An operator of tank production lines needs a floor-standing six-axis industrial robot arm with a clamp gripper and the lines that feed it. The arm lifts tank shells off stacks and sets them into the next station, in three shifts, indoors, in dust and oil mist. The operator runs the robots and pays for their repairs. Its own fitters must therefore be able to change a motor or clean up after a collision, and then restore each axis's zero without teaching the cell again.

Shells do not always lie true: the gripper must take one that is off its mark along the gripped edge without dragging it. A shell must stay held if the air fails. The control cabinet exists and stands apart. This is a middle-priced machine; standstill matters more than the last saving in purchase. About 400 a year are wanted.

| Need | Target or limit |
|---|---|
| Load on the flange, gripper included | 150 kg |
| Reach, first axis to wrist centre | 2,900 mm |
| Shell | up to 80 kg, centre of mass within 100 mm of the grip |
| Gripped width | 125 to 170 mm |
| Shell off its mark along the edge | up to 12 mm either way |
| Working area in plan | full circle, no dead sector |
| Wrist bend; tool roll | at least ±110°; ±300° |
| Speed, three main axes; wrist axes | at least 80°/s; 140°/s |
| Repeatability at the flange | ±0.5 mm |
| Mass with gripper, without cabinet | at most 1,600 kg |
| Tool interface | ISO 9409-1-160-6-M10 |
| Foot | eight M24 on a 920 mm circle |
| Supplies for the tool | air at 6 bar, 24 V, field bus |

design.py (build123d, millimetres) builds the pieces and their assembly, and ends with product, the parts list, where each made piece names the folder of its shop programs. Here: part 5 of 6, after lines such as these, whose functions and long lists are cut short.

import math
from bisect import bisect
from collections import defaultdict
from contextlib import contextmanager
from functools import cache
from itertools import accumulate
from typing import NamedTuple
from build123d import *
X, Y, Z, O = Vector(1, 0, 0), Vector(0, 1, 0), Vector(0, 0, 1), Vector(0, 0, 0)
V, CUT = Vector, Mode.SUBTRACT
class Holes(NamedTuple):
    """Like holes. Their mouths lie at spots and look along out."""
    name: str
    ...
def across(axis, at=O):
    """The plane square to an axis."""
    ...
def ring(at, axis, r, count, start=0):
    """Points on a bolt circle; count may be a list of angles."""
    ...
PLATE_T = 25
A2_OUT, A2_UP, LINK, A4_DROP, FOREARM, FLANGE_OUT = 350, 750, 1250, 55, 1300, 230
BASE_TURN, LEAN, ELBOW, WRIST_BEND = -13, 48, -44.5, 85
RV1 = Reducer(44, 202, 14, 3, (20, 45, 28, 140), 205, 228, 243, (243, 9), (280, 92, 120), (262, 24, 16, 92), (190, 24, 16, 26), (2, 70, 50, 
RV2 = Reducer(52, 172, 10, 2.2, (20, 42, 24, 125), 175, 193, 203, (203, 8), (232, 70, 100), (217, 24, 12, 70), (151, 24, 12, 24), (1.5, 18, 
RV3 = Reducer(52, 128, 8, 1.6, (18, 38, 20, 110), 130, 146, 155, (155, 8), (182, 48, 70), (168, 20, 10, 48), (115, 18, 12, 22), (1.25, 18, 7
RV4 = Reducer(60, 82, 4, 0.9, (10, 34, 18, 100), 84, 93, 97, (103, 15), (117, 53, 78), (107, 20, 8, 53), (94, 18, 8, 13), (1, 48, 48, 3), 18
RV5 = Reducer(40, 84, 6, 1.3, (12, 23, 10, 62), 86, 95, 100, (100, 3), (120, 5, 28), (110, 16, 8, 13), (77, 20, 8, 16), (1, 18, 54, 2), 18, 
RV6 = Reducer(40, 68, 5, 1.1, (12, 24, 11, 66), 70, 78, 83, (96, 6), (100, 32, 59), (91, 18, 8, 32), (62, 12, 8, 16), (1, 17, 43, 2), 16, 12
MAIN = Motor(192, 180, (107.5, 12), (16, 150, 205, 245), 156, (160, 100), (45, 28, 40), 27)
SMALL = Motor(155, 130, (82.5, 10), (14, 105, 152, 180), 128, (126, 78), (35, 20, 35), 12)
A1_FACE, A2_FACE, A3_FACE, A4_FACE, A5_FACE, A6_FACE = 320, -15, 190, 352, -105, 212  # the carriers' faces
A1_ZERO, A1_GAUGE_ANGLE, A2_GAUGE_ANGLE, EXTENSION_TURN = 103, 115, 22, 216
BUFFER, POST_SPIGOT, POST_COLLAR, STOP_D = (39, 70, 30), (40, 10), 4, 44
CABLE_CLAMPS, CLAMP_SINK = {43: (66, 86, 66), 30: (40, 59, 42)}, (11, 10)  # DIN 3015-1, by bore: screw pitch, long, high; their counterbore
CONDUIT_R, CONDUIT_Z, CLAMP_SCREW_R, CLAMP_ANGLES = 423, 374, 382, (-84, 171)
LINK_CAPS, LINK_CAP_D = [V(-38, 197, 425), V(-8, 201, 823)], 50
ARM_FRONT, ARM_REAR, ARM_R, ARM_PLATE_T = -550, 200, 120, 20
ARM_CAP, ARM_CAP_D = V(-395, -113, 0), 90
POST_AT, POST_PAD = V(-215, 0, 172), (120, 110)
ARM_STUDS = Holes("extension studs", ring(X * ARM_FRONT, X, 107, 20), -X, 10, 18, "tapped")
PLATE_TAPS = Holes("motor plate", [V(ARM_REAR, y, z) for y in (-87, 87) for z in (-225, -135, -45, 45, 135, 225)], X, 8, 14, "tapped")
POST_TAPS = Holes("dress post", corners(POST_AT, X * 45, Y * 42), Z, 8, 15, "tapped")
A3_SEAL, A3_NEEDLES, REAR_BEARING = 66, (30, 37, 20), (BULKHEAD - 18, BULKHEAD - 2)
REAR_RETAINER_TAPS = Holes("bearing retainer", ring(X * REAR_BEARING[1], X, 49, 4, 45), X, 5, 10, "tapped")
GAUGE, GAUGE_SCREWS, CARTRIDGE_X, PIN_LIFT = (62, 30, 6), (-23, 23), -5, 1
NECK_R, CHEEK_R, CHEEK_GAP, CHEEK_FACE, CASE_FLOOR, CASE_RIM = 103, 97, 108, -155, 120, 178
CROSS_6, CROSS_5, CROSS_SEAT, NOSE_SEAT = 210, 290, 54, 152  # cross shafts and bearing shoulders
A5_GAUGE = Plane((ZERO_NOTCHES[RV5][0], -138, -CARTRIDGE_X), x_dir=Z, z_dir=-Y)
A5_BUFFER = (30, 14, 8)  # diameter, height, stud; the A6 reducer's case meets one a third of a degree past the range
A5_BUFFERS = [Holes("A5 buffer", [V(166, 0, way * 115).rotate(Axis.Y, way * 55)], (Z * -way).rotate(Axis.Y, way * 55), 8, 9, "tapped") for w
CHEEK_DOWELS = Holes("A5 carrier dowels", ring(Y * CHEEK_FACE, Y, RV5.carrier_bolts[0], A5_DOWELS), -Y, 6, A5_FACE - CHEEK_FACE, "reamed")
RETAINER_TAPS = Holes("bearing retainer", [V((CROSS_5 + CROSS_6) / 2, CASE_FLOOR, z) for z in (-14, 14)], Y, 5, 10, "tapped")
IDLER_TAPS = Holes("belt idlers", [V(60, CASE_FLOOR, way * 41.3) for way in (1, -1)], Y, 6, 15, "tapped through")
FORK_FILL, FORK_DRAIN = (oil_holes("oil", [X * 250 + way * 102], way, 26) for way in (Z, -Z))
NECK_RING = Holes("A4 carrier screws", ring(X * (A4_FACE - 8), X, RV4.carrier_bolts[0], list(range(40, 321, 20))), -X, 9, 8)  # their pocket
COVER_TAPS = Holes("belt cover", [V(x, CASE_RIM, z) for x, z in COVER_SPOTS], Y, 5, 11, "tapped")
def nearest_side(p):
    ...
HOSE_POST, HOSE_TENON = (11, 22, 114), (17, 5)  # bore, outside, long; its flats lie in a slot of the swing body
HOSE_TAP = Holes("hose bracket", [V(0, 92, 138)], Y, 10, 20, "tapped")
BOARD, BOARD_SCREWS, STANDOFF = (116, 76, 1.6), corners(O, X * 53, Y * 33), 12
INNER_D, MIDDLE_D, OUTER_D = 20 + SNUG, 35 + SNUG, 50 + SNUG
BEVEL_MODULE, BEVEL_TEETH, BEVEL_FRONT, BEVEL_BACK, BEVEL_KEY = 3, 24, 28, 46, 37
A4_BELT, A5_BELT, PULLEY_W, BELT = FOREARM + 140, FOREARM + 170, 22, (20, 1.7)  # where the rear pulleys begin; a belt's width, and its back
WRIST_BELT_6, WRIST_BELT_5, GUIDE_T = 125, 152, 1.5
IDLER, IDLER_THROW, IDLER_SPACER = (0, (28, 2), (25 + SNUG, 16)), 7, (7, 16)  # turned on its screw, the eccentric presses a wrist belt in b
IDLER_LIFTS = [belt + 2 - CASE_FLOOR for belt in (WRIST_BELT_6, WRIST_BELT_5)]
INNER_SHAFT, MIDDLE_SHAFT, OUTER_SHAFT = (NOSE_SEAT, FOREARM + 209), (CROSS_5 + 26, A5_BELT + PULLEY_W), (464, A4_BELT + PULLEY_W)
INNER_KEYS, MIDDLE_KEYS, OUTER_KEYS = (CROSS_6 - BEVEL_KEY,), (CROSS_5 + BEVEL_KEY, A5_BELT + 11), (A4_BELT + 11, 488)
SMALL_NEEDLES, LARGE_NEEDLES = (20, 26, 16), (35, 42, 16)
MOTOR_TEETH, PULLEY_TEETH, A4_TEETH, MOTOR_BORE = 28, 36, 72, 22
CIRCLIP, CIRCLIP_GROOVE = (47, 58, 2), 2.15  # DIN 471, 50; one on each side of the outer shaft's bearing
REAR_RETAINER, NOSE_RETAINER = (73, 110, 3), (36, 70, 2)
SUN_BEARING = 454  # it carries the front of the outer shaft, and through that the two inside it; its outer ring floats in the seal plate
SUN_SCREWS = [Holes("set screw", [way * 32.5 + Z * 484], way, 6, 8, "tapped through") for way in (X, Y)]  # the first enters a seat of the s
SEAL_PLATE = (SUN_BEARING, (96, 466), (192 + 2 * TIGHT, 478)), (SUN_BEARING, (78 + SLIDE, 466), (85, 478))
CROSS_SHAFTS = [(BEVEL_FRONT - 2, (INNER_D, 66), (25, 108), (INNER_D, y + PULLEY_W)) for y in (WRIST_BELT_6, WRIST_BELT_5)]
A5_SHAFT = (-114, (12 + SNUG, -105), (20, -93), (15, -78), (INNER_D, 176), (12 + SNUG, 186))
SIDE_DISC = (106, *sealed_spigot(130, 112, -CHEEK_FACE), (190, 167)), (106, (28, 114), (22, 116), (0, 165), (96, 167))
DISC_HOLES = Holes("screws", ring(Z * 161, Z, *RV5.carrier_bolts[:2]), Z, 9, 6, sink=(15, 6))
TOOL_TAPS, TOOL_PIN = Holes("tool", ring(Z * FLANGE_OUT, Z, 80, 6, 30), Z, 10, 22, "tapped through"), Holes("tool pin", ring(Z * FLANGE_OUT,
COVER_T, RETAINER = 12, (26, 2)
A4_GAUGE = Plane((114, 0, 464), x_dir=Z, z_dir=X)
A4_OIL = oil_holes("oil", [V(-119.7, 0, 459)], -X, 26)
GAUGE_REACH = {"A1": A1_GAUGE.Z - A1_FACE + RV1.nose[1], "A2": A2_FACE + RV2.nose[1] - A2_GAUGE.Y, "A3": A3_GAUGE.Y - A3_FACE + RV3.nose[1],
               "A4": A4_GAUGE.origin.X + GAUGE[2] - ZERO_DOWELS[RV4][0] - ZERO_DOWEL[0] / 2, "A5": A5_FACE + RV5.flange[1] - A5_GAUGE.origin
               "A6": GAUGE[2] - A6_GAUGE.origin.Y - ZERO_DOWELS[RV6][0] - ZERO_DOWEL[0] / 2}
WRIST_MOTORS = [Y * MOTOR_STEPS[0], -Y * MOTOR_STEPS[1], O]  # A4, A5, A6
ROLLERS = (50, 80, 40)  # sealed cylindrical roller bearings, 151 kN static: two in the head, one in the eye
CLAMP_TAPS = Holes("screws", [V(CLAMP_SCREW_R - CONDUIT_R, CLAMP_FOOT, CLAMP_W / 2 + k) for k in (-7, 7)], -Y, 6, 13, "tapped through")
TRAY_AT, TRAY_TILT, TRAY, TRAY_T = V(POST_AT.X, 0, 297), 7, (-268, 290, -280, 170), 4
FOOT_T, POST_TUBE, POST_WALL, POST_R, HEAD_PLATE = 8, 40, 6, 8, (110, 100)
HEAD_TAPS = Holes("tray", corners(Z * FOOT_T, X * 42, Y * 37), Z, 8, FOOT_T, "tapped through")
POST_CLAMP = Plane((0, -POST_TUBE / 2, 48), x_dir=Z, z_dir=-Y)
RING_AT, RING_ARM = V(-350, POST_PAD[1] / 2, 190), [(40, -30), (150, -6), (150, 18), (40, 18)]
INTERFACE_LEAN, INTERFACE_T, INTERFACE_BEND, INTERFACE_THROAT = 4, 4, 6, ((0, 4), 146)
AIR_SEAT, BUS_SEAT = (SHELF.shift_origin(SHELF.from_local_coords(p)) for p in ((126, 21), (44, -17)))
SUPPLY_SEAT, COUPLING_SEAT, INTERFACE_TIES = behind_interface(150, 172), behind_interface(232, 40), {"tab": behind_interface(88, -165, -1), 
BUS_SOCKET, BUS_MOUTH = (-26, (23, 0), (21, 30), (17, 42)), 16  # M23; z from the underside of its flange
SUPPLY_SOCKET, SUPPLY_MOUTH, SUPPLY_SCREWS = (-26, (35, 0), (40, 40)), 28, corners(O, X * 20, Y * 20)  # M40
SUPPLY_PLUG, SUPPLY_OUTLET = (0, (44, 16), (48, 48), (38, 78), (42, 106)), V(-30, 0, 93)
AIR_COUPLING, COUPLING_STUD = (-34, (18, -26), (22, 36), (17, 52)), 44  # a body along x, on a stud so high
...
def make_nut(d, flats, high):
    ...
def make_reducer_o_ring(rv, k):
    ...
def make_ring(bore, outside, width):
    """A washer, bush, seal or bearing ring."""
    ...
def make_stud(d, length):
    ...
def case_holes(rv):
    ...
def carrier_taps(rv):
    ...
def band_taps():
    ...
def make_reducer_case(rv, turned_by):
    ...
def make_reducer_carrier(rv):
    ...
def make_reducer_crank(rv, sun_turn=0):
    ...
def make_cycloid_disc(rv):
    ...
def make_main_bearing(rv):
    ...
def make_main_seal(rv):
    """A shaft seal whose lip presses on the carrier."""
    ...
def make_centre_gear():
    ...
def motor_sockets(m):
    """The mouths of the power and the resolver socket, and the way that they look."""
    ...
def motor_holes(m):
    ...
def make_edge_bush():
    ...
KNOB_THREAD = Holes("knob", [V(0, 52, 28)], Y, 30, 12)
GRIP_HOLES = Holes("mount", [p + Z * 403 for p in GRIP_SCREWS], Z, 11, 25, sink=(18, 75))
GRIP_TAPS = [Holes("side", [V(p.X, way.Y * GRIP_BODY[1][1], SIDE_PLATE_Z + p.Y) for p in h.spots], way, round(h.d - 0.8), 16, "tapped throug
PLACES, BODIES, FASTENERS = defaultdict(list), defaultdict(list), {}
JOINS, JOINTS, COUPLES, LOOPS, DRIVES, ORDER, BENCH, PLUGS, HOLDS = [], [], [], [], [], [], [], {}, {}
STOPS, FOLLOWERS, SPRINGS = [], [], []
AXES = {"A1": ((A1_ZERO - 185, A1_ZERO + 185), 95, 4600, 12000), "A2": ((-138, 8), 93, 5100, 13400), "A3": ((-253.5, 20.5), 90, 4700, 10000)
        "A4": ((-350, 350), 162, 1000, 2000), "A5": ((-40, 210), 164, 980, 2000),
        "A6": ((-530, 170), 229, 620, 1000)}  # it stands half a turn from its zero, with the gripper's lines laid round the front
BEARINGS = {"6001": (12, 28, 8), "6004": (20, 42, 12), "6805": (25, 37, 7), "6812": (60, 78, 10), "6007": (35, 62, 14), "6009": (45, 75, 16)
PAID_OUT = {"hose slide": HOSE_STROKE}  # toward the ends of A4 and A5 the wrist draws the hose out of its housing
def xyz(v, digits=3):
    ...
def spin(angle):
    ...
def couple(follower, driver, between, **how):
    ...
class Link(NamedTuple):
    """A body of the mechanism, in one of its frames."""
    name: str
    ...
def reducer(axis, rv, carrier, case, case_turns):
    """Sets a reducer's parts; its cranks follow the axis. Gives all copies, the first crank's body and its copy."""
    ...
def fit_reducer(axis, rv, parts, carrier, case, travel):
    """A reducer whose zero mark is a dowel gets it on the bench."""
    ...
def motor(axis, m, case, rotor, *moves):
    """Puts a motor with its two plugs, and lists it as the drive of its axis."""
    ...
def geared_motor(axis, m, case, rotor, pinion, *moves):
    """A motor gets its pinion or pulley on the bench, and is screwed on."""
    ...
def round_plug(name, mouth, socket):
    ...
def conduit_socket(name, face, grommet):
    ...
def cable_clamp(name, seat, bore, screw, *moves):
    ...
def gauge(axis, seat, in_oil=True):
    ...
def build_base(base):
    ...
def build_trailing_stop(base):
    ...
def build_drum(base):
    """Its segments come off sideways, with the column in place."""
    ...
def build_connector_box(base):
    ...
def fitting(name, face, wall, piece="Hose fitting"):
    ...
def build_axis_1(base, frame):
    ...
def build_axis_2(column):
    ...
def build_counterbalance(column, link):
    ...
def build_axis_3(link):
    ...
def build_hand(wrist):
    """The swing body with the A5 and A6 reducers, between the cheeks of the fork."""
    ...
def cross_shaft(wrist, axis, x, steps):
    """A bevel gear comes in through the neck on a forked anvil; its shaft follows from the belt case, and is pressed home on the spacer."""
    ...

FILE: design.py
def belt_idler(axis, floor, lift, screw):
    floor.put(f"{axis} idler spacer", O, Z * 60)
    hub = floor.at(V(-IDLER_THROW, 0, lift))
    with hub.group(f"{axis} idler", Z * 60):
        shaft = hub.put("Idler eccentric")
        for k in range(2):
            hub.bearing("6805", IDLER[1][1] + k * BEARINGS["6805"][2], Z * 20, shaft, hub.hinged(f"{axis} idler {k + 1}", hub))
    floor.screws(IDLER_TAPS._replace(spots=[O], out=Z), screw, lift + IDLER[2][1])


def build_wrist(wrist):
    along = wrist.at(across(X))
    inner, middle = along.hinged("inner shaft", wrist), along.hinged("middle shaft", wrist)
    wrist.put("Wrist fork")
    wrist.plugs(FORK_FILL)
    wrist.plugs(FORK_DRAIN)
    for seat in A5_BUFFERS:
        wrist.put("Wrist buffer", across(seat.out, seat.spots[0]), seat.out * 30)
    with inner.group("inner shaft", Z * 220):
        shaft = inner.put("Inner shaft")
        inner.put("Spline stub", Z * INNER_SHAFT[1], Z * 40, press=shaft)
        inner.key(INNER_D, INNER_KEYS[0])
        gear = inner.put("Bevel gear", across(-Z, Z * CROSS_6), -Z * 40, press=shaft)
        inner.bearing("6004", NOSE_SEAT, -Z * 20, shaft, wrist, "Wrist fork-1", "glue")
    cross_6, shaft_6, mate = cross_shaft(wrist, "A6", CROSS_6, CROSS_SHAFTS[0])
    couple(inner, cross_6, [gear, mate], ratio=1)
    cross_5, shaft_5, mate = cross_shaft(wrist, "A5", CROSS_5, CROSS_SHAFTS[1])
    with middle.group("middle shaft", Z * 1250):
        shaft = middle.put("Middle shaft")
        middle.put("Steady bush", Z * sum(MIDDLE_SHAFT) / 2, Z * 620, glue=shaft)  # it keeps the inner shaft from whirling
        for z, way in ((MIDDLE_SHAFT[0], -Z), (MIDDLE_SHAFT[1] - SMALL_NEEDLES[2], Z)):
            middle.put("Needle bearing HK 2016", Z * z, way * 20, press=shaft)
        along.put("Bearing plate", O, -Z * 50)
        middle.bearing("6007", CROSS_5 + BEVEL_BACK, -Z * 50, shaft, wrist, "Bearing plate-1", "glue")
        middle.key(MIDDLE_D, MIDDLE_KEYS[0])
        couple(middle, cross_5, [middle.put("Hollow bevel gear", Z * CROSS_5, -Z * 30, press=shaft), mate], ratio=-1)
    hand, flange, (sleeve, sleeve_pulley), (crank, crank_gear) = build_hand(wrist)
    far, near = wrist.at(across(Y)), wrist.at(across(-Y))
    far.put("Bearing retainer", Z * CASE_FLOOR, Z * 70)
    wrist.screws(RETAINER_TAPS, 8, RETAINER[1])
    wheel = cross_6.put("Wrist pulley", Z * WRIST_BELT_6, Z * 60, press=shaft_6)
    couple(cross_6, sleeve, [wheel, sleeve_pulley], belt=far.belt("A6 wrist belt", Z * (WRIST_BELT_6 + 1)))
    pinion = far.hinged("A5 pinion", wrist)
    shaft = pinion.put("A5 pinion", O, Z * 310)
    couple(pinion, crank, [shaft, crank_gear], ratio=-RV5.gears[2] / RV5.gears[1])
    pinion.key(INNER_D, WRIST_BELT_5 + PULLEY_W / 2, Z * 40)
    wheels = [cross_5.put("Wrist pulley", Z * WRIST_BELT_5, Z * 40, press=shaft_5), pinion.put("Flanged wrist pulley", Z * WRIST_BELT_5, Z * 40, press=shaft)]
    couple(cross_5, pinion, wheels, belt=far.belt("A5 wrist belt", Z * (WRIST_BELT_5 + 1)))
    for axis, at, lift, screw in zip(("A6", "A5"), IDLER_TAPS.spots, IDLER_LIFTS, (35, 60)):
        belt_idler(axis, wrist.at(Plane(at, x_dir=Z * -at.Z, z_dir=Y)), lift, screw)
    pinion.bearing("6001", CASE_RIM, Z * 20, shaft, wrist)
    far.put("Belt cover", Z * CASE_RIM, Z * 20)
    wrist.screws(COVER_TAPS, 20, COVER_T, kind="Painted screw")
    pinion.bearing("6001", A5_SHAFT[0], -Z * 60, shaft, wrist)
    wrist.put("Cheek dowel", [across(Y, p) for p in CHEEK_DOWELS.spots], -Y * 70, press="Wrist fork-1")
    with near.group("side disc", Z * 60):
        near.sealed("Side disc", SIDE_DISC[0])
    near.screws(DISC_HOLES, 70)
    gauge("A5", wrist.at(A5_GAUGE), in_oil=False)
    return inner, middle, hand, flange


def build_forearm(arm):
    along = arm.at(across(X, X * -FOREARM))
    tube, case = along.at(spin(EXTENSION_TURN)), along.at(Z * A4_FACE)
    carrier = case.hinged("wrist", arm, "A4", range=AXES["A4"][0], after=PAID_OUT)
    wrist, outer = carrier._replace(frame=arm.frame * Pos(X * -FOREARM)), along.hinged("outer shaft", arm)
    arm.studs(ARM_STUDS, 40, 24)
    tube.put("Arm extension", O, -Z * 40)
    for p in ARM_STUDS.spots:
        arm.fasten("Nut M10", "ISO4032 M10", ARM_STUDS._replace(spots=[p]), 12, 13, V(0, p.Y, p.Z) / 2)
    tube.plugs(A4_OIL)
    with along.group("seal plate", -Z * 60):
        along.put("A4 shaft seal", Z * SEAL_PLATE[1][1][1], Z * 20, press=along.put("Seal plate", press="Arm extension-1"))
    parts, crank, crank_gear = reducer("A4", RV4, carrier, case, False)
    with outer.group("outer shaft", Z * 1160):
        shaft = outer.put("Outer shaft")
        for z, way in ((OUTER_SHAFT[0], -Z), (OUTER_SHAFT[1] - LARGE_NEEDLES[2], Z)):
            outer.put("Needle bearing HK 3516", Z * z, way * 20, press=shaft)
        sun = outer.put("A4 sun gear", O, -Z * 40, press=shaft)
        couple(outer, crank, [sun, crank_gear], ratio=-(RV4.ratio + 1) / RV4.pins, planet=True)
        for holes, length, lift in zip(SUN_SCREWS, (10, 8), (-0.5, 0.5)):
            outer.fasten(f"Set screw M6x{length}", f"ISO4026 M6x{length}", holes, lift, 12)
        outer.put("Circlip 50", Z * (FOREARM + REAR_BEARING[0] - CIRCLIP[2]), Z * 80, snap=shaft)
        outer.bearing("6010", FOREARM + REAR_BEARING[0], Z * 80, shaft, arm)
        outer.put("Circlip 50", Z * (FOREARM + REAR_BEARING[1]), Z * 60, snap=shaft)
        outer.key(OUTER_D, OUTER_KEYS[0])
    along.put("Rear retainer", Z * (FOREARM + REAR_BEARING[1]), Z * 100)
    arm.screws(REAR_RETAINER_TAPS, 12, REAR_RETAINER[2])
    outer.bearing("6812", SUN_BEARING, -Z * 120, sun, arm)
    fit_reducer("A4", RV4, parts, carrier, case, 110)
    case.screws(case_holes(RV4), 40)
    gauge("A4", tube.at(A4_GAUGE))
    wheel_4 = outer.put("A4 pulley", Z * A4_BELT, Z * 70, press=shaft)
    with wrist.group("wrist", -X * 1220):
        inner, middle, hand, flange = build_wrist(wrist)
    for way in (Z, -Y, -Z):
        wrist.screws(NECK_RING._replace(spots=[p for p in NECK_RING.spots if nearest_side(p) == way]), 20, 0, way * 60, kind="Painted screw")
    middle.key(MIDDLE_D, MIDDLE_KEYS[1], Z * 90)
    wheel_5 = middle.put("Sleeve pulley", Z * A5_BELT, Z * 90, press="Middle shaft-1")
    belts = [along.belt(f"{axis} motor belt", Pos(Z * (z + 1)) * spin(angle)) for axis, z, angle in (("A4", A4_BELT, 90), ("A5", A5_BELT, -90))]
    rear = arm.at(across(X, X * ARM_REAR))
    rear.put("Motor plate", O, Z * 60)
    arm.screws(PLATE_TAPS, 30, ARM_PLATE_T)
    *belted, direct = (rear.at(Pos(at + Z * ARM_PLATE_T) * spin(180)) for at in WRIST_MOTORS)
    with direct.group("A6 motor", Z * 240):
        motor("A6", SMALL, direct, inner.at(Z * (FOREARM + ARM_REAR + ARM_PLATE_T)))
    direct.screws(motor_holes(SMALL), 30)
    for axis, face, driven, wheel, band in zip(("A4", "A5"), belted, (outer, middle), (wheel_4, wheel_5), belts):
        rotor = face.hinged(f"{axis} rotor", arm)
        couple(rotor, driven, [geared_motor(axis, SMALL, face, rotor, f"{axis} pulley shaft", Z * 310), wheel], belt=band)
    return wrist, hand, flange


def build_retractor(collar):
    slide = collar.at(Z * HOSE_SLIDE[0][1][1]).hinged("hose slide", collar, type="slide", range=[0, HOSE_STROKE])._replace(frame=collar.frame)
    front = collar.put("Hose collar")
    collar.put("Slide rod", [p + Z * (ROD_HOLDER[0][1][1] - 16) for p in SLIDE_RODS], -Z * 30)
    for p in SLIDE_HOLES.spots:
        SPRINGS.append({"copy": collar.put("Slide spring", p, -Z * 600), "from": [collar.name, collar.point(p + Z * SLIDE_SPRING[4])], "to": [slide.name, collar.point(p)]})
    with slide.group("hose slide", -Z * 260):
        block = slide.put("Hose slide")
        stop = slide.put("Slide stop", [p - Z * 16 for p in SLIDE_STOP_HOLES.spots], Z * 30, press=block)
    holder = collar.put("Rod holder", O, -Z * 30)
    HOLDS["slide"] = mark(slide, Z * (HOSE_SLIDE[0][0] + 25), Z, by=block)
    STOPS.extend({"joint": slide.joint, "at": at, "between": pair} for at, pair in ((0, [block, holder]), (HOSE_STROKE, [stop, front])))


def tie_mount(name, seat, bundle, screw):
    HOLDS[name] = mark(seat, TIE_AT + Z * bundle / 2, X, tie=seat.put("Tie mount", O, Z * 10))
    seat.screws(Holes("mount", [O], Z, 5, 0), screw, TIE_AT.Z)


def build_interface(arm):
    """Here the robot's own lines end, and the tool's begin: air, field bus (X72) and 24 V (X92)."""
    bus, supply, coupling = (arm.at(seat) for seat in (BUS_SEAT, SUPPLY_SEAT, COUPLING_SEAT))
    with arm.group("interface plate", -Y * 220):
        arm.put("Interface plate")
        fitting("air", arm.at(AIR_SEAT), INTERFACE_T, "Air bulkhead")
        tail = arm.at(AIR_SEAT).at(across(-Z))
        PLUGS["air inside"] = port(tail, tail.put("Hose nipple", O, Z * 20), "fitting", Z * HOSE_NIPPLE[0][-1][1], Z)
        sockets = bus.put("Bus socket", O, Z * 40), supply.put("Supply socket", O, Z * 40)
        for taps, lift in zip(INTERFACE_TAPS, (3, 4)):
            arm.screws(taps, 8, lift)
        round_plug("X72", bus.at(across(-Z, Z * -BUS_MOUTH)), sockets[0])
        PLUGS["X92"] = port(supply, sockets[1], "M40 6", SUPPLY_OUTLET + Z * SUPPLY_MOUTH, -X) | {"drawn": supply.put("Supply plug", Z * SUPPLY_MOUTH, Z * 15)}
        PLUGS["X72 inside"], PLUGS["X92 inside"] = port(bus, sockets[0], "lead", Z * BUS_SOCKET[-1][1], Z), port(supply, sockets[1], "lead", Z * SUPPLY_SOCKET[0], -Z)
        body = coupling.put("Air coupling", O, Z * 20)
        coupling.screws(COUPLING_TAP, 16, INTERFACE_T)
        for name, x, out in (("coupling in", AIR_COUPLING[0], -X), ("coupling out", AIR_COUPLING[-1][1], X)):
            PLUGS[name] = port(coupling, body, "fitting", V(x, 0, COUPLING_STUD), out)
        for name, seat in INTERFACE_TIES.items():
            tie_mount(name, arm.at(seat), 11 if name == "tab" else 15, 16)
            arm.at(seat).lock_nuts(Holes("mount", [O], Z, 5, INTERFACE_T))

def build_dress_pack(arm, hand):
    tray, ring_face = arm.at(Pos(TRAY_AT) * Rot(0, -TRAY_TILT, 0)), arm.at(across(Y, RING_AT))
    with arm.group("dress post", Z * 150):
        foot = arm.put("Post foot", POST_AT)
        post = arm.put("Dress post", POST_AT + Z * FOOT_T, Z * 20, weld=foot)
        tray.put("Post head", -Z * FOOT_T, Z * 20, weld=post)
        ring_face.put("Ring bracket", O, Z * 20, weld=foot)
        conduit_socket("arm", ring_face.at(Z * FOOT_T), "Cable grommet")
        cable_clamp("post", arm.at(POST_AT + Z * FOOT_T).at(POST_CLAMP), 30, 40)
    build_interface(arm)
    arm.screws(POST_TAPS._replace(spots=POST_TAPS.spots[:2]), 25, FOOT_T + INTERFACE_T, -Y * 60)
    arm.screws(POST_TAPS._replace(spots=POST_TAPS.spots[2:]), 20, FOOT_T, Z * 30, -Y * 150)
    tray.put("Dress tray", O, Z * 60)
    tray.screws(HEAD_TAPS, 12, TRAY_T - FOOT_T)
    housing = tray.at(HOUSING_AT)
    pillars = Holes("pillars", [V(p.X, p.Y + HOUSING_AT.Y, TRAY_T) for p in HOUSING_SCREWS], -Z, 6, 0)
    tray.put("Pillar", pillars.spots, Z * 20)
    tray.screws(pillars, 16, TRAY_T)
    collar = housing.at(across(-X, X * HOUSING[0][0]))
    with housing.group("dress housing", Z * 90):
        build_retractor(collar)
        for half in (housing, housing.at(Rot(180, 0, 0))):
            half.put("Dress housing", O, Z * 70)
            half.fasten("Washer M6", "ISO7089 M6", HOUSING_HOLES[1], 0, 10)
            half.screws(HOUSING_HOLES[1], 16, 1.6)
    inlet = housing.at(across(Y, HOUSING_HOLES[2].spots[0]))
    HOLDS["inlet"] = mark(inlet, Z * INLET_GROMMET[2] / 2, Z, by=inlet.put("Inlet grommet", O, -Z * 30, press="Dress housing-1"))
    housing.fasten("Washer M6", "ISO7089 M6", HOUSING_HOLES[0], 0, 10)
    housing.screws(HOUSING_HOLES[0], 20, 1.6)
    for piece, at in (("Valve block", VALVE_BLOCK), ("Field bus box", IO_BOX)):
        tray.put(piece, at, Z * 20)
    tray.screws(TRAY_HOLES[1], 16, 3)
    tray.lock_nuts(TRAY_HOLES[1])
    panel = tray.at(across(-Y, VALVE_PLATE_AT))
    panel.put("Valve plate", O, Z * 20)
    tray.screws(TRAY_HOLES[0]._replace(spots=TRAY_HOLES[0].spots[:2]), 16, VALVE_PLATE[2])
    for at in REGULATORS:
        panel.step([panel.set(piece, at + Z * VALVE_PLATE[2])[0] for piece in ("Regulator", "Regulator knob")], Z * 20)
    lower, upper, spare = (REGULATOR_HOLES._replace(spots=spots) for spots in (REGULATOR_HOLES.spots[:4:2], REGULATOR_HOLES.spots[1:4:2], REGULATOR_HOLES.spots[4:]))
    for holes, length, lift in ((lower, 16, REGULATOR_FOOT), (upper, 20, REGULATOR_FOOT), (spare, 12, 0)):
        panel.screws(holes, length, lift)
    for face, holes in ((panel, lower), (panel, spare), (tray, TRAY_HOLES[0])):
        face.lock_nuts(holes)
    seat = hand.at(HOSE_SEAT)
    with hand.group("hose bracket", Y * 30):
        bracket = hand.put("Hose bracket", O, Y * 20, weld=hand.put("Ring spacer", across(Y, HOSE_TAP.spots[0])))
        HOLDS["tool"] = mark(seat, Z * HOSE_RING[2] / 2, Z, by=seat.put("Hose grommet", O, Z * 50, press=seat.put("Hose ring", O, Z * 20, weld=bracket)))
    hand.screws(HOSE_TAP, 140, FOOT_T + HOSE_POST[2])
    return tray


def slide_dogs(body, taps):
    for p in taps.spots:
        dog = body.at(Plane(p + taps.out * DOG_FLAT, x_dir=taps.out, z_dir=Y))
        dog.put("Slide dog", O, X * 20)
        dog.screws(DOG_CUTS[1], 35)


def build_tool_slide(flange):
    flange.put("Dowel", TOOL_PIN.spots[0] - Z * 11, Z * 20, press="Tool flange-1")  # m6 in H7
    flange.put("Tool adapter", O, Z * 20)
    flange.put("Head block", O, Z * 20)
    flange.screws(HEAD_BLOCK_CUTS[0], 45)
    flange.put("Slide plate", O, Z * 20)
    flange.screws(SLIDE_PLATE_CUTS[0], 45)
    slide = flange.at(across(X, Z * CENTRING_Z)).hinged("tool slide", flange, type="slide", range=[-FLOAT, FLOAT])._replace(frame=flange.frame)
    for at in RAILS:
        flange.put("Guide rail", at, Z * 20)
        flange.at(at).screws(RAIL_HOLES, 25)
        slide.step(slide.set("Carriage", at) + slide.at(at).set("Carriage cap", O, spin(180)), X * 200)
    ends = [flange.at(spin(turn)).at(X * SLIDE_PLATE[1][0]) for turn in (0, 180)]
    for end in ends:
        end.put("End block", O, X * 20)
        end.screws(END_BLOCK_CUTS[1], 45)
        slide_dogs(end, END_BLOCK_CUTS[0])
    tie_mount("gripper", ends[0].at(across(-Z, TIE_TAP.spots[0])), 19, 12)
    with slide.group("carrier plate", Z * 60):
        slide.put("Carrier plate")
        slide.put("Centre block", O, -Z * 20)
        slide.screws(CENTRE_BLOCK_CUTS[0], 45)
        slide_dogs(slide, CARRIER_PLATE_CUTS[1])
    slide.screws(CARRIER_PLATE_CUTS[0], 25)
    for seat in (end.at(across(X, END_BLOCK_CUTS[2].spots[0])) for end in ends):
        seat.step(unit := seat.set("Centring cylinder") + slide._replace(frame=seat.frame).set("Centring rod"), Z * 110)
    DRIVES.append({"joint": slide.joint, "by": unit, "rated": 1150, "peak": 1150, "speed": 100})
    STOPS.extend({"joint": slide.joint, "at": at, "between": [f"Slide dog-{k}" for k in pair]} for at, pair in ((FLOAT, (6, 1)), (-FLOAT, (8, 3))))
    return slide


def build_jaw(jaw, k):
    face = jaw.at(side(JAW_Y + JAW_T))
    with jaw.group(jaw.name, Z * 60):
        blade = face.put("Jaw plate")
        face.put("Jaw bar", across(X, ROLLER_AT), -Z * 30)
        for way in (X, -X):
            face.put("Roller pin", across(way, ROLLER_AT + way * ROLLER_PIN[2]), way * 35, press=blade)
        lip = face.put("Jaw lip", Z * JAW_T, Z * 20)
        face.screws(LIP_TAPS, 20, JAW_LIP[2])
        face.put("Jaw pad", Z * (JAW_T + JAW_LIP[2]), Z * 20, glue=lip)
        PLUGS[f"jaw sensor {k}"] = port(face, face.put("Jaw sensor", across(-Z, SENSOR_AT), -Z * 55), "lead", SENSOR_AT + V(0, -5.5, -10), -Y)
        HOLDS[f"jaw {k}"] = mark(face, LEAD_HOLE.spots[0] + Z * LEAD_HOLE.depth / 2, Z, by=face.put("Lead grommet", LEAD_HOLE.spots[0], Z * 20, press=blade))
    face.screws(JAW_TAPS, 45, FINGER_FLANGE[1])


def build_gripper(slide):
    sides = [slide.at(spin(turn)) for turn in (0, 180)]
    jaws = [s.at(across(-Y, Z * 450)).hinged(f"jaw {k}", slide, type="slide", range=[0, JAW_STROKE])._replace(frame=s.frame) for k, s in enumerate(sides, 1)]
    case, *fingers = parts = slide.set("Gripper body") + [jaw.set("Gripper finger")[0] for jaw in jaws]
    slide.step(parts, Z * 20)
    slide.screws(GRIP_HOLES, 45)
    slide.put("Holding valve", [across(X, p) for p in GRIP_PORTS.spots], X * 20)
    for k, (half, jaw, finger) in enumerate(zip(sides, jaws, fingers), 1):
        DRIVES.append({"joint": jaw.joint, "by": [case, finger], "rated": 3000, "peak": 3000, "speed": 100})
        cover = half.at(across(Y, (0, GRIP_BODY[1][1], SIDE_PLATE_Z)))
        cover.put("Gripper side plate", O, Z * 20)
        for holes in SIDE_PLATE_HOLES:
            cover.screws(holes, 25)
        build_jaw(jaw, k)


# ---- Wiring
# The cabinet holds the drives, the brake outputs and the stop circuit, which cuts the drives' 600 V link and drops the brakes.
# X30: three phases and earth to each motor (A1 to A3 15 A at stall, 45 A peak; A4 to A6 9 A, 20 A peak), and 24 V 1 A to each brake, in the motor cables to XM1 to XM6.
# Earth: X30 to a screw in the connector box, and 16 mm2 from the cabinet to the foot. Column and arm are earthed through their motors; the link arm holds only sheathed cables.
# X31: 24 V 0.3 A and RS-485 to the converter board, which gives each resolver 4 V 30 mA at 8 kHz and reads it and the winding sensor through XP1 to XP6.
# X71 to X72: field bus, and X91 to X92: 24 V 2 A, for the module on the arm, which switches the valves and reads the gripper and its jaws.
# Air: 6 bar, through the coupling and both regulators to the valves: one shuts and opens the jaws, one feeds or vents both centring cylinders.
# The lines cross A1 loose, each free to roll, from a loop on the cable pan: they are torsion cables for 360 degrees a metre, clamped with A1 at its zero.
# X61 ends at its socket; the user's lines behind it are left out

RESOLVER_CORES = [("EXC{}", "white"), ("GND", "brown"), ("SIN{}", "green"), ("GND", "yellow"), ("COS{}", "grey"), ("GND", "pink"), ("TEMP{}", "blue"), ("GND", "red")]
FLOOR_CABLES = {"X30": ("motor", 24, -190, 280), "X61": ("signal", 12, -140, 305), "X71": ("field bus", 14, -110, 400), "X91": ("signal", 8, -85, 385), "X31": ("data", 10, -60, 500)}  # kind, d, x, length
AIR_SUPPLY, EARTH_WIRE = ("black PU hose 12x8", 12, -163, 300), ("16 mm2 green-yellow", 8, -35, 745)


def mark(body, at, along, **how):
    return {"at": body.point(at), "along": body.way(V(along).normalized()), **how}


def port(body, copy, by, at, out):
    return {"on": copy, "by": by, "at": body.point(at), "out": body.way(out)}


def run(start, length, end, body=None, *points, **cover):
    return {"via": [start, length, *(body.point(p) for p in points), end], **cover}


def cable(kind, d, start, end, **more):
    return {"kind": kind, "d": d, "from": start, "to": end, **more}


def harness(name, runs, cables, ends=(), holds=(), **more):
    ends, holds = PLUGS | dict(ends), HOLDS | dict(holds)
    used = dict.fromkeys(r["via"][k] for r in runs for k in (0, -1))
    return {"name": name, "ends": {n: ends[n] for n in used if n in ends}, "holds": {n: holds[n] for n in used if n in holds}, "runs": runs, "cables": cables, **more}


def robot_harness(base, column, link, arm):
    ends = {f"J{k}": {"board": "Converter board-1", "ref": f"J{k}"} for k in range(1, 7)}
    holds = {"converter": mark(base, (90, -515, 100), (-1, 0.2, -0.2)), "ring": mark(arm, (-345, 10, 194), (0.3, -1, 0.1)),
             "ridge": mark(arm, (40, -135, 222), (1, -0.2, 0)), "flank": mark(arm, (140, -165, 110), -Z)}
    runs = [*(run(f"J{k}", 175, "converter") for k in range(1, 7)), run("converter", 130, "box", cover="ties"), run("X30 inside", 300, "box", cover="ties"),
            run("X71 inside", 175, "box"), run("X91 inside", 140, "box"), run("air in inside", 165, "box"), run("X30 inside", 260, "box earth"),
            run("box", 1180, "tube", base, (0, -330, 35), (80, -180, 22), (140, -50, 22), (110, 45, 25), (40, 40, 60), (0, 5, 140), (0, 0, 400)),
            run("tube", 620, "XM2", column, (-70, -20, 670), (-140, -60, 600), (-165, -140, 530), (-215, -215, 600)),
            run("tube", 620, "XP2", column, (-65, -25, 655), (-135, -65, 580), (-175, -150, 515), (-222, -232, 596)),
            run("tube", 420, "XM1", column, (90, -15, 690), (200, -20, 680)), run("tube", 330, "XP1", column, (90, -15, 700), (170, -35, 720)),
            run("tube", 765, "column", column, (80, -20, 680), (165, -22, 590), (205, -25, 505), (320, -45, 445), (388, -150, 414), cover="ties"),
            run("column", 465, "clamp 1", column, (360, -350, 396), (230, -412, 378), cover="conduit 60"),
            run("clamp 1", 800, "clamp 2", column, *ring(Z * CONDUIT_Z, Z, CONDUIT_R, (-110, -138, -166)), cover="conduit 60"),
            run("clamp 2", 1120, "shoulder", column, (-375, 330, 390), (-355, 590, 590), (-348, 500, 775), cover="conduit 48"),
            run("shoulder", 1060, "elbow", link, (-15, 270, 100), (20, 265, 480), (10, 262, 860), cover="ties"),
            run("elbow", 1100, "arm", link, (-40, 560, 940), (-230, 600, 1020), (-335, 300, 1095), cover="sleeve"),
            run("arm", 78, "ring"), run("ring", 440, "air", arm, (-340, -95, 160), (-385, -200, 85), (-414, -248, -15)),
            run("ring", 360, "X72 inside", arm, (-322, -95, 140), (-345, -185, 55)), run("ring", 210, "X92 inside", arm, (-365, -100, 192)),
            run("ring", 152, "post", cover="sleeve"), run("post", 285, "ridge", arm, (-90, -95, 232), cover="sleeve"), run("ridge", 260, "XM4"), run("ridge", 285, "XP4"),
            run("ridge", 165, "flank", cover="sleeve"), run("flank", 205, "XM6"), run("flank", 210, "XP6"),
            run("flank", 390, "XM5", arm, (150, -140, -120)), run("flank", 385, "XP5", arm, (160, -135, -90)),
            run("flank", 390, "XM3", arm, (140, -175, -30), (130, -250, -100)), run("flank", 450, "XP3", arm, (130, -185, -40), (112, -290, -120))]
    cables = [cable("violet field bus robot cable", 6, "X71 inside", "X72 inside", amps=0.1), cable("24 V robot cable", 5, "X91 inside", "X92 inside", amps=2),
              cable("blue PU hose 12x8", 12, "air in inside", "air")]
    for k in range(1, 7):
        cores = [[net.format(k), str(pin), str(pin), colour, 0.05] for pin, (net, colour) in enumerate(RESOLVER_CORES, 1)]
        size, d, amps = (2.5, 12, 15) if k < 4 else (1.5, 10.5, 9)
        cables += [cable("8x0.14 screened robot cable", 6, f"J{k}", f"XP{k}", cores=cores), cable(f"servo robot cable 4G{size} with brake pair", d, "X30 inside", f"XM{k}", amps=amps)]
    ends = {name: end | {"fitted_in_place": True} | ({"keyed": "by label"} if name[:2] in ("XM", "XP") or "board" in end else {}) for name, end in (PLUGS | ends).items()}
    return harness("Robot", runs, cables, ends, holds, after=PLUGS["box earth"]["on"], wires=[["PE", "X30 inside.PE", "box earth.1", "4 mm2 green-yellow"]])


def harnesses(base, column, link, arm, tray, wrist, flange):
    panel = tray.at(across(-Y, VALVE_PLATE_AT))
    supply = [[net, str(pin), str(pin), colour, 0.3] for pin, (net, colour) in enumerate((("+24V", "red"), ("GND", "blue"), ("A", "white"), ("B", "brown")), 1)]
    ends = {"J7": {"board": "Converter board-1", "ref": "J7"}}
    for k, at in enumerate(REGULATORS, 1):
        ends |= {f"regulator {k} {name}": port(panel, f"Regulator-{k}", "fitting", at + V(22 * way, -8, 32), X * way) for name, way in (("in", -1), ("out", 1))}
    ends |= {f"valve {k}": port(tray, "Valve block-1", "fitting", VALVE_BLOCK + V(55, y, 12), X) for k, y in enumerate((-16, 5, 26))}
    ends |= {f"grip {k}": port(flange, f"Holding valve-{k}", "fitting", p + X * HOLDING_VALVE[2][1], X) for k, p in enumerate(GRIP_PORTS.spots, 1)}
    ends |= {"sensors": port(tray, "Field bus box-1", "M8 6", IO_BOX + V(-10, 14, 66), Z), "grip sensors": port(flange, "Gripper body-1", "M8 6", (GRIP_BODY[1][0], 10, 410), X)}
    ends |= {name: port(tray, "Field bus box-1", by, IO_BOX + V(x, -14, 66), Z) | {"exit": tray.way(V(0.6, -0.8))} for name, by, x in (("bus", "M12 5", 26), ("supply", "M12 4", 2))}
    barrel, aslant = V(SLIDE_PLATE[1][0] + END_BLOCK_T + 22, 0, CENTRING_Z), Y.rotate(Axis.X, -30)
    ends |= {"valve 3": port(tray, "Valve block-1", "fitting", VALVE_BLOCK + V(36, 40, 12), Y), "centring": port(flange, "Centring cylinder-1", "fitting", barrel + Z * 28, Z),
             "centring 1": port(flange, "Centring cylinder-1", "fitting", barrel + aslant * 28, aslant), "centring 2": port(flange, "Centring cylinder-2", "fitting", barrel.rotate(Axis.Z, 180) + aslant * 28, aslant)}
    halves = [flange.at(spin(turn)) for turn in (0, 180)]
    ends |= {f"jaw input {k}": port(half, "Gripper body-1", "M8 3", (-105, 15, GRIP_BODY[1][2]), Z) | {"fitted_in_place": True} for k, half in enumerate(halves, 1)}
    ends |= {"outputs": port(tray, "Field bus box-1", "M12 8", IO_BOX + V(30, 40, 24), Y), "coils": port(tray, "Valve block-1", "M12 8", VALVE_BLOCK + V(-12, 40, 13), Y)}
    ends |= {f"{plug} cabinet": {"by": "open", "at": base.point((x, -900, d / 2 - PLATE_T + 1)), "out": base.way(Y)}
             for plug, (_, d, x, _) in (FLOOR_CABLES | {"air in": AIR_SUPPLY, "foot earth": EARTH_WIRE}).items()}
    return [robot_harness(base, column, link, arm),
            harness("Data", [run("J7", 110, "X31 inside")], [cable("4x0.25 cable", 4, "J7", "X31 inside", cores=supply)], ends, after=PLUGS["X31"]["drawn"]),
            harness("Air", [run("air inside", 485, "coupling in", arm, (-325, -248, -215), (-245, -242, -265), (-182, -236, -200), (-215, -232, -80))], [cable("green PU hose 16x11", 16, "air inside", "coupling in")], ends),
            harness("Regulator air", [run("coupling out", 300, "regulator 1 in", arm, (-232, -236, 190), (-180, -290, 255))], [cable("black PU hose 12x8", 12, "coupling out", "regulator 1 in")], ends),
            harness("Module", [run("X72", 280, "tab", arm, (-236, -205, -210), (-230, -155, -250), (-246, -108, -215)), run("tab", 300, "plate", arm, (-254, -160, -60), (-258, -190, 40)),
                               run("X92", 220, "plate", arm, (-165, -160, 100), (-205, -178, 62), (-250, -190, 62)),
                               run("plate", 440, "bus", tray, (-50, -235, -70), (-65, -315, 0), (-115, -315, 75)),
                               run("plate", 445, "supply", tray, (-62, -235, -70), (-82, -318, 0), (-138, -315, 75))],
                    [cable("green field bus cable", 10, "X72", "bus", amps=0.1), cable("white 24 V cable", 6, "X92", "supply", amps=2)], ends),
            harness("Centring", [run("centring 1", 515, "centring 2", flange, (174, 78, 266), (125, 116, 236), (-125, 116, 236), (-174, 78, 266))], [cable("black PU hose 6x4", 6, "centring 1", "centring 2")], ends),
            *(harness(f"Jaw {k}", [run(f"jaw sensor {k}", 160, f"jaw {k}", half, (-6, 154, 590), (-38, 154, 546)), run(f"jaw {k}", 180, f"jaw input {k}", half, (-68, 70, 560), (-98, 30, 565))],
                      [cable("sensor robot cable", 3, f"jaw sensor {k}", f"jaw input {k}", amps=0.05)], ends) for k, half in enumerate(halves, 1)),
            harness("Valves", [run("outputs", 130, "coils")], [cable("8x0.25 cable", 6, "outputs", "coils", amps=0.3)], ends),
            harness("Air supply", [run("air in", AIR_SUPPLY[3], "air in cabinet")], [cable(*AIR_SUPPLY[:2], "air in", "air in cabinet")], ends),
            harness("Earth", [run("foot earth", EARTH_WIRE[3], "foot earth cabinet", base, (345, -395, 14), (268, -438, 8), (200, -482, 6), (130, -520, -18), (10, -640, -20), dressed=True)], [], ends,
                    wires=[["PE", "foot earth.1", "foot earth cabinet.1", EARTH_WIRE[0]]]),
            harness("Air link", [run("regulator 1 out", 62, "regulator 2 in")], [cable("black PU hose 8x6", 8, "regulator 1 out", "regulator 2 in")], ends),
            harness("Valve air", [run("regulator 2 out", 490, "valve 0", tray, (315, -290, -25), (285, -250, 25), (100, -250, 50))], [cable("green PU hose 8x6", 8, "regulator 2 out", "valve 0")], ends),
            harness("Tool", [run("valve 1", 330, "inlet", tray, (70, -230, 90), (145, -180, 112)), run("valve 2", 320, "inlet", tray, (80, -215, 60), (150, -175, 100)),
                             run("valve 3", 380, "inlet", tray, (-50, -150, 35), (60, -175, 75), (135, -170, 105)), run("gripper", 315, "centring", flange, (215, 60, 260), (232, 10, 345), (200, -5, 385)),
                             run("sensors", 440, "inlet", tray, (-190, -225, 140), (-60, -210, 90), (120, -180, 120)),
                             run("inlet", 800, "slide", tray, (200, -68, 100), (330, -68, 88), (500, -70, 88), (560, -20, 88), (490, 25, 88)),
                             run("slide", 2185, "tool", wrist, (1100, 20, 388), (880, 20, 361), (760, 20, 346), (670, 22, 332), (540, 130, 190), (430, 300, -15), (260, 450, -135), (50, 490, -125), (-110, 405, -132), cover="conduit 42"),
                             run("tool", 1200, "gripper", flange, (-160, -170, 195), (-10, -250, 265), (10, -230, 350), (-120, -160, 315), (-185, -60, 235), (-150, 45, 185), (-80, 100, 195), (0, 108, 215), (80, 85, 228), cover="spiral"),
                             *(run("gripper", 310, f"grip {k}", flange, (215, 80, 280), (228, 80 - 18 * k, 370), cover="sleeve") for k in (1, 2)),
                             run("gripper", 270, "grip sensors", flange, (195, 65, 280), (200, 30, 370))],
                    [*(cable("green PU hose 8x6", 8, f"valve {k}", f"grip {k}") for k in (1, 2)), cable("black PU hose 6x4", 6, "valve 3", "centring"),
                     cable("sensor robot cable", 5, "sensors", "grip sensors", amps=0.2)], ends),
            *(harness(f"Cable {plug}", [run(plug, length, f"{plug} cabinet")], [cable(f"grey {kind} cable", d, plug, f"{plug} cabinet")], ends) for plug, (kind, d, _, length) in FLOOR_CABLES.items())]


# ---- List of pieces

ORANGE, BLACK, STEEL, ALLOY = "#e8661c paint", "#1d1d1f paint", "steel", "aluminium"
PAINTED_OVER = ("Painted screw M8x20", "Painted screw M12x35", "Painted screw M16x50", "Washer M12", "Oil plug", "Screw M8x40", "Screw M8x70", "Screw M12x50", "Screw M12x55", "Painted screw M5x20", "Stud M10x40", "Nut M10")
MADE = {("aluminium A356", ORANGE): ["Column", "Link arm", "Arm", "Arm extension", "Wrist fork"],
        ("ductile iron", ORANGE): ["Base frame", "Swing body"],
        ("aluminium 6061-T6", ORANGE): ["Motor plate", "Belt cover", "Side disc", "Jaw plate"],
        ("mild steel S235", "#7d8a74 paint"): ["Rear cover", "Cover collar"],
        ("aluminium 6061-T6", ALLOY): ["Bearing plate", "Hose collar", "Pillar", "Seal plate", "Hood stay", "Tool adapter", "Head block", "Slide plate", "End block",
                                       "Carrier plate", "Centre block", "Gripper side plate", "Rod holder"],
        ("aluminium 5052-H32", ALLOY): ["Dress tray", "Valve plate", "Box hatch", "Type plate"],
        ("mild steel S235", "#4b4c50 paint"): ["Floor plate"],
        ("mild steel S235", BLACK): ["Connector box", "Box frame", "Box foot", "Box floor", "Box back", "Power box", "Converter box",
                                     "Power lid", "Converter lid", "Hood lid", "Post foot", "Dress post", "Post head", "Ring bracket", "Zero pointer"],
        ("mild steel S235", ORANGE): ["Jaw lip"],
        ("mild steel S235", "zinc steel"): ["Connector plate", "Interface plate", "Hose bracket", "Hose ring", "Slide dog", "Pin washer", "Bearing retainer", "Cable tube", "Gauge plate",
                                            "Drum stay", "Ring spacer", "A5 idler spacer", "A6 idler spacer", "Rear retainer", "Nose retainer", "Cable pan"],
        ("steel DC01", BLACK): ["Drum front", "Drum side", "Seam strap"],
        ("steel DC01", ORANGE): ["Shoulder band"],
        ("structural steel S355", BLACK): ["Cylinder head", "Cylinder barrel", "Oil pipe", "Rod eye", "Stop foot", "Stop cheek"],
        ("structural steel S355", "blackened steel"): ["Stop pawl"],
        ("cast iron", BLACK): ["Rod gland"],
        ("cast iron", STEEL): ["Piston"],
        ("steel C45", "blackened steel"): ["Trunnion", "Buffer post", "Pawl pivot", "Idler eccentric"],
        ("steel C45", STEEL): ["Inner shaft", "Middle shaft", "Outer shaft", "Gear spacer", "Sleeve spacer", "Pivot spacer"],
        ("steel C45", ORANGE): ["Tool flange", "Jaw bar"],
        ("steel C45", "chrome"): ["Piston rod"],
        ("alloy steel 42CrMo4", "blackened steel"): ["Pivot pin", "Crank pin", "Stop pin", "A1 stop pin", "A4 pulley shaft", "A5 pulley shaft"],
        ("alloy steel 42CrMo4", ORANGE): ["Elbow stop"],
        ("case-hardening steel 16MnCr5", STEEL): ["Spline stub", "A1 pinion", "A2 pinion", "A3 pinion", "A4 sun gear", "A5 pinion", "A6 pinion", "Bevel gear", "Hollow bevel gear",
                                                  "A5 cross shaft", "A6 cross shaft", "A6 sleeve"],
        ("HDPE", "#1d1d1f plastic"): ["Balancer hood"],
        ("stainless steel 304", STEEL): ["Slide rod", "Slide stop"],
        ("spring steel", STEEL): ["Slide spring"],
        ("acetal (POM)", "black plastic"): ["Hose slide"],
        ("rubber NBR", "black rubber"): ["Panel gasket", "Lid gasket", "Hatch gasket", "Jaw pad"],
        ("ABS", "#a9b4bb plastic"): ["Dress housing"],
        ("FR4", "green plastic"): ["Converter board"]}


def threads(*patterns, male=False, pitch=None):
    return [{"male": male, "d": h.d, "pitch": pitch or h.pitch, "from": xyz(p), "to": xyz(p - h.out * h.depth)} for h in patterns for p in h.spots]


def stub(d, length, pitch=None):
    return threads(Holes("stub", [O], Z, d, length), male=True, pitch=pitch)


def bought(name, finish, material, grams=None, **more):
    return {"bought": name, "finish": finish, "material": material, **more} | ({"grams": grams} if grams else {})

def list_of_pieces():
    pieces = {name: {"folder": name.lower().replace(" ", "_"), "material": material, "finish": finish} for (material, finish), names in MADE.items() for name in names}
    pieces |= {name: {"bought": standard, "finish": ORANGE if name in PAINTED_OVER else "zinc steel"} for name, standard in FASTENERS.items()}
    for axis, rv in zip(AXES, (RV1, RV2, RV3, RV4, RV5, RV6)):
        name = f"cycloidal reducer with main bearings, {rv.pins} pins, {AXES[axis][2]} N m ({axis})"
        shares = {"reducer case": 0.31, "reducer carrier": 0.39, "cycloid disc": 0.11, "crank": 0.05 / rv.gears[3]}
        pieces |= {f"{axis} {part}": bought(name, ORANGE if "reducer" in part else STEEL, STEEL, round(rv.kg * 1000 * share)) for part, share in shares.items()}
        pieces[f"{axis} main bearing"] = bought(name, STEEL, STEEL)
        pieces |= {f"{axis} {seal}": bought(name, "black rubber", "rubber FKM") for seal in ("main seal", "carrier O-ring", "case O-ring")}
        pieces[f"{axis} reducer carrier"]["threads"] = threads(carrier_taps(rv))
    pieces["A1 centre gear"] = bought(pieces["A1 crank"]["bought"], STEEL, STEEL, 10000)
    pieces["A2 reducer case"]["threads"] = threads(*band_taps())
    for size, m, name in (("Main", MAIN, "AC servo motor 600 V 4.9 kW, 27 N m at stall, 80 peak, 3500 rpm, with brake, resolver and shaft seal"),
                          ("Wrist", SMALL, "AC servo motor 600 V 2.8 kW, 12 N m at stall, 26 peak, 4500 rpm, with brake and resolver")):
        shares = {"case": 0.26, "stator": 0.36, "rotor": 0.24, "bearing": 0.02, "brake": 0.09, "resolver": 0.01}
        pieces |= {f"{size} motor {part}": bought(name, {"case": BLACK, "stator": "copper"}.get(part, STEEL), ALLOY if part == "case" else STEEL, round(m.kg * 1000 * share))
                   for part, share in shares.items()}
        pieces[f"{size} motor case"]["threads"] = threads(*(Holes("socket", [at], -out, 23, 10) for at, out in motor_sockets(m)), male=True, pitch=1)
    pieces["A6 motor rotor"] = pieces["Wrist motor rotor"]
    pieces["Main motor O-ring"] = bought(pieces["Main motor case"]["bought"], "black rubber", "rubber FKM")
    pieces |= {f"Bearing {size} {ring} ring": {"bought": f"BEARING {size}"} if size in ("6001", "6805") else bought(f"{'roller' if BEARINGS[size] == ROLLERS else 'ball'} bearing {size}-2RS", STEEL, STEEL)
               for size in BEARINGS for ring in ("inner", "outer")}
    pieces |= {f"Needle bearing {size}": bought(f"needle bearing {size}-2RS", STEEL, STEEL) for size in ("HK 2016", "HK 3020", "HK 3516")}
    pieces |= {f"Key {size}": bought(f"parallel key DIN 6885 A {size}", STEEL, STEEL) for size in ("6x6x16", "8x7x25")}
    pieces |= {f"{name} belt": bought(f"high-torque toothed belt HTD {length}-5M-20", "black rubber", "rubber CR")
               for name, length in (("A4 motor", 580), ("A5 motor", 490), ("A5 wrist", 760), ("A6 wrist", 600))}
    pieces |= {f"{name} O-ring": bought(f"ORING {size}", "black rubber", "rubber NBR") for name, size in (("Gland", "63x4"), ("Piston", "24x3"), ("Trunnion", "72x3"), ("Side disc", "124x3"), ("Gauge", "10x2"))}
    pieces |= {name: bought(f"{kind} NBR", "black rubber", "rubber NBR") for name, kind in (
        ("Cable tube seal", "shaft seal 105x130x12"), ("A3 pinion seal", "shaft seal 30x47x7"), ("Piston seal", "piston seal 70x62x8"), ("Rod seal", "rod seal 36x46x10"),
        ("Cross shaft seal", "shaft seal 25x42x7"), ("Sleeve seal", "shaft seal 35x47x7"), ("Cable transit", "slit multi-cable sealing grommet 60x16"),
        ("A4 shaft seal", "shaft seal 65x85x10"), ("Cable grommet", "slit cable grommet 34x80x32"), ("Hose grommet", "slit hose grommet 55x68x40"),
        ("Inlet grommet", "slit hose grommet 17x25x16"), ("Conduit cuff", "conduit end cuff 79x90x40"), ("Lead grommet", "slit cable grommet 3x8x12"),
        ("Conduit insert", "slit reducing insert 63x80x17"))}
    pieces |= {name: bought(f"sealing cap {d}", finish, "HDPE") for name, d, finish in (
        ("Link cap", LINK_CAP_D, "black plastic"), ("Arm cap", ARM_CAP_D, "black plastic"), ("Blanking plug 40", 40, "grey plastic"), ("Blanking plug 20", 20, "grey plastic"))}
    pieces |= {f"{kind} {half}": bought(f"heavy-duty {half}, size {size}, with latch clips", "#77797c paint", ALLOY, grams)
               for kind, size, grams in (("Power", "24 B", 400), ("Signal", "10 B", 200)) for half in ("socket", "plug")}
    pieces |= {f"Cable clamp {bore}": bought(f"cable clamp DIN 3015-1, {bore}", "black plastic", "polypropylene") for bore in CABLE_CLAMPS}
    pieces |= {name: bought(f"timing pulley HTD {teeth}-5M, {kind}, bore {round(bore)} P7 with keyway", "blackened steel", STEEL) for name, teeth, bore, kind in (
        ("A4 pulley", A4_TEETH, OUTER_D, "flanged"), ("Sleeve pulley", PULLEY_TEETH, MIDDLE_D, "flanged"), ("Flanged wrist pulley", PULLEY_TEETH, INNER_D, "flanged"),
        ("Wrist pulley", PULLEY_TEETH, INNER_D, "plain"), ("Motor pulley", MOTOR_TEETH, MOTOR_BORE, "plain"))}
    pieces |= {f"{axis} gauge cartridge": bought(f"gauge cartridge with sealed, sprung pin and cap, reach {reach:g}", "zinc steel", STEEL, threads=stub(12, GAUGE[2])) for axis, reach in GAUGE_REACH.items()}
    gripper, regulator = "parallel gripper actuator, air cylinder, 2 x 40 stroke, 3000 N at 6 bar", "pressure regulator G1/4, 10 bar"
    centring, carriage = "centring air cylinder 50, stroke 30, with loose piston, 1170 N at 6 bar", "ball carriage ISO 12090-1 size 25, long, with lubricating end caps"
    holder = "hinged conduit holder NW 70 with latch and M6 inserts"
    return pieces | {
        "Conduit clamp": bought(holder, "black plastic", "nylon PA6", threads=threads(CLAMP_TAPS)), "Clamp cap": bought(holder, "black plastic", "nylon PA6"),
        "Conduit socket": bought("flanged conduit socket NW 70", "black plastic", "nylon PA6"),
        "Guide rail": bought("profile guide rail ISO 12090-1 size 25, 230 long", STEEL, STEEL),
        "Carriage": bought(carriage, STEEL, STEEL, 900, threads=threads(CARRIAGE_TAPS)), "Carriage cap": bought(carriage, "#7c3a32 plastic", "acetal (POM)", 30),
        "Roller pin": {"bought": "ISO2338 8x50"},
        "Jaw sensor": bought("capacitive proximity switch M8x1, 24 V, with lead", "nickel", "brass", 25, threads=stub(8, 14, 1)),
        "Air coupling": bought("quick air coupling DN 7.2 with mounting stud M8, 16 bar", "nickel", "brass", 260, threads=threads(COUPLING_TAP)),
        "Hose nipple": bought("hose nipple M12 for 11 bore, with clip", "brass", "brass", 70, threads=threads(Holes("tail", [Z * HOSE_NIPPLE[1][0]], -Z, 12, 16))),
        "Bus socket": bought("M23 flange socket with cable gland", "nickel", "brass", 110, threads=threads(Holes("socket", [Z * BUS_SOCKET[0]], -Z, 23, 10), male=True, pitch=1)),
        "Supply socket": bought("M40 flange socket", "nickel", "brass", 220, threads=threads(Holes("socket", [Z * SUPPLY_SOCKET[-1][1]], Z, 40, 12), male=True, pitch=1.5)),
        "Supply plug": bought("M40 cable plug, side entry", "nickel", "brass", 420, threads=threads(Holes("nut", [O], -Z, 40, 12), pitch=1.5)),
        "Clinch nut": {"bought": "CLINCH M5"}, "Dowel": {"bought": "ISO2338 10x24"}, "Standoff": {"bought": f"STANDOFF M3x{STANDOFF}"},
        "Zero dowel": {"bought": "ISO2338 8x20"}, "Cheek dowel": {"bought": "ISO2338 6x60"},
        "Washer M16": bought(FASTENERS["Washer M16"], "zinc steel", STEEL),
        "Circlip 50": bought("circlip DIN 471 50x2", "blackened steel", "spring steel", flexible=True),
        "Thrust washer": bought("thrust washer 40x60x4", "bronze", "sintered bronze"),
        "Grease nipple": bought("grease nipple DIN 71412 A M6", "zinc steel", STEEL, threads=stub(6, 5.5)),
        "Wrist buffer": bought("elastomer buffer 30x14 with M8 stud", "black rubber", "TPU", threads=stub(8, A5_BUFFER[2])),
        "Holding valve": bought("pilot-operated check valve M10x1, 10 bar", "nickel", "brass", 45, threads=stub(10, 8, 1)),
        "Buffer": bought("elastomer buffer sleeve 39x70x30", "black rubber", "TPU"),
        "Steady bush": bought("sintered bronze bush 20x25x20", "bronze", "sintered bronze"),
        "Tie mount": bought("cable tie mount, screwed", ALLOY, ALLOY),
        "Edge bush": bought("edge protection bush 95", "black plastic", "HDPE"),
        "Fill valve": bought("test coupling M10x1 with check valve, cap and sealing ring, 400 bar", "zinc steel", STEEL, threads=stub(10, 10, 1)),
        "Accumulator": bought("hydraulic diaphragm accumulator 1 l, 210 bar, M18x1.5, with sealing ring", BLACK, STEEL, 4000, threads=stub(18, 14, 1.5)),
        "Pressure gauge": bought("pressure gauge 250 bar, M20x1.5, with sealing ring", STEEL, STEEL, 150, threads=stub(20, 11, 1.5)),
        "Round plug": bought("M23 cable plug", "nickel", "brass", 110, threads=threads(Holes("nut", [O], -Z, 23, 10), pitch=1)),
        "Round socket": bought("M23 flange socket", "nickel", "brass", 60, threads=threads(Holes("socket", [Z * 17], Z, 23, 10), male=True, pitch=1)),
        "Hose fitting": bought("bulkhead hose fitting M16", "nickel", "brass", 90, threads=stub(16, 18)),
        "Air bulkhead": bought("bulkhead hose fitting M16 with M12 tail", "nickel", "brass", 90, threads=stub(16, 18) + threads(Holes("tail", [Z * -18], Z, 12, 16), male=True)),
        "Regulator": bought(regulator, "#e4e4e8 paint", ALLOY, 290, threads=threads(KNOB_THREAD, male=True, pitch=1.5)),
        "Regulator knob": bought(regulator, "#23283a plastic", "acetal (POM)", 20, threads=threads(KNOB_THREAD, pitch=1.5)),
        "Valve block": bought("valve block, five 5/2 valves 24 V 1 W", "#c9c9c4 paint", ALLOY, 700),
        "Field bus box": bought("field bus module 24 V, 8 in 8 out", "#3a3a3a paint", ALLOY, 450),
        "Centring cylinder": bought(centring, ALLOY, ALLOY, 260, threads=stub(20, 24, 1.5)),
        "Centring rod": bought(centring, "chrome", STEEL, 100, threads=threads(Holes("rod end", [Z * -ROD_REACH], Z, 8, 12), male=True)),
        "Gripper body": bought(gripper, ALLOY, ALLOY, 11000, threads=threads(*GRIP_TAPS, GRIP_PORTS)),
        "Gripper finger": bought(gripper, ORANGE, STEEL, 2500)}


def copies(piece, shape):
    return [place * shape for place in PLACES[piece]]


if __name__ == "__main__":
    base = Link("base", Pos(Z * PLATE_T) * spin(BASE_TURN))
    build_base(base)
    build_trailing_stop(base)
    column = build_axis_1(base, Pos(Z * PLATE_T))
    link = build_axis_2(column)
    cylinder = build_counterbalance(column, link)
    arm = build_axis_3(link)
    wrist, hand, flange = build_forearm(arm)
    tray = build_dress_pack(arm, hand)
    build_gripper(build_tool_slide(flange))
    build_drum(base)
    build_connector_box(base)

    assembly = Compound(children=[
        *copies("Floor plate", make_floor_plate()),  # Floor plate
        *copies("Stud M24x60", make_stud(24, 60)),  # Stud M24x60
        *copies("Washer M24", make_ring(25, 44, 4)),  # Washer M24
        *copies("Nut M24", make_nut(24, 36, 21.5)),  # Nut M24
        *copies("Base frame", make_base_frame()),  # Base frame
        *copies("Cable pan", make_cable_pan()),  # Cable pan
        *copies("Screw M6x12", make_screw(6, 12)),  # Screw M6x12
        *copies("Foot bolt", make_foot_bolt()),  # Foot bolt
        *copies("Cable tube seal", make_ring(102, 130.3, 12)),  # Cable tube seal
        *copies("Oil plug", make_stud(10, 10)),  # Oil plug
        *copies("Earth screw M8x12", make_screw(8, 12)),  # Earth screw M8x12
        *copies("Drum stay", make_drum_stay()),  # Drum stay
        *copies("Screw M6x16", make_screw(6, 16)),  # Screw M6x16
        *copies("Stop foot", make_stop_foot()),  # Stop foot
        *copies("Stop cheek", make_stop_cheek()),  # Stop cheek
        *copies("Buffer post", make_buffer_post()),  # Buffer post
        *copies("Buffer", make_ring(*BUFFER)),  # Buffer
        *copies("Painted screw M16x45", make_screw(16, 45)),  # Painted screw M16x45
        *copies("Thrust washer", make_ring(40, 60, POST_COLLAR)),  # Thrust washer
        *copies("Stop pawl", make_stop_pawl()),  # Stop pawl
        *copies("Pawl pivot", make_pawl_pivot()),  # Pawl pivot
        *copies("Screw M16x35", make_screw(16, 35)),  # Screw M16x35
        *copies("A1 reducer case", make_reducer_case(RV1, -BASE_TURN)),  # A1 reducer case
        *copies("A1 reducer carrier", make_reducer_carrier(RV1)),  # A1 reducer carrier
        *copies("A1 main seal", make_main_seal(RV1)),  # A1 main seal
        *copies("A1 main bearing", make_main_bearing(RV1)),  # A1 main bearing
        *copies("A1 carrier O-ring", make_reducer_o_ring(RV1, 0)),  # A1 carrier O-ring
        *copies("A1 case O-ring", make_reducer_o_ring(RV1, 1)),  # A1 case O-ring
        *copies("A1 crank", make_reducer_crank(RV1)),  # A1 crank
        *copies("A1 cycloid disc", make_cycloid_disc(RV1)),  # A1 cycloid disc
        *copies("A1 centre gear", make_centre_gear()),  # A1 centre gear
        *copies("Screw M16x50", make_screw(16, 50)),  # Screw M16x50
        *copies("Column", make_column()),  # Column
        *copies("Cable tube", make_cable_tube()),  # Cable tube
        *copies("Edge bush", make_edge_bush()),  # Edge bush
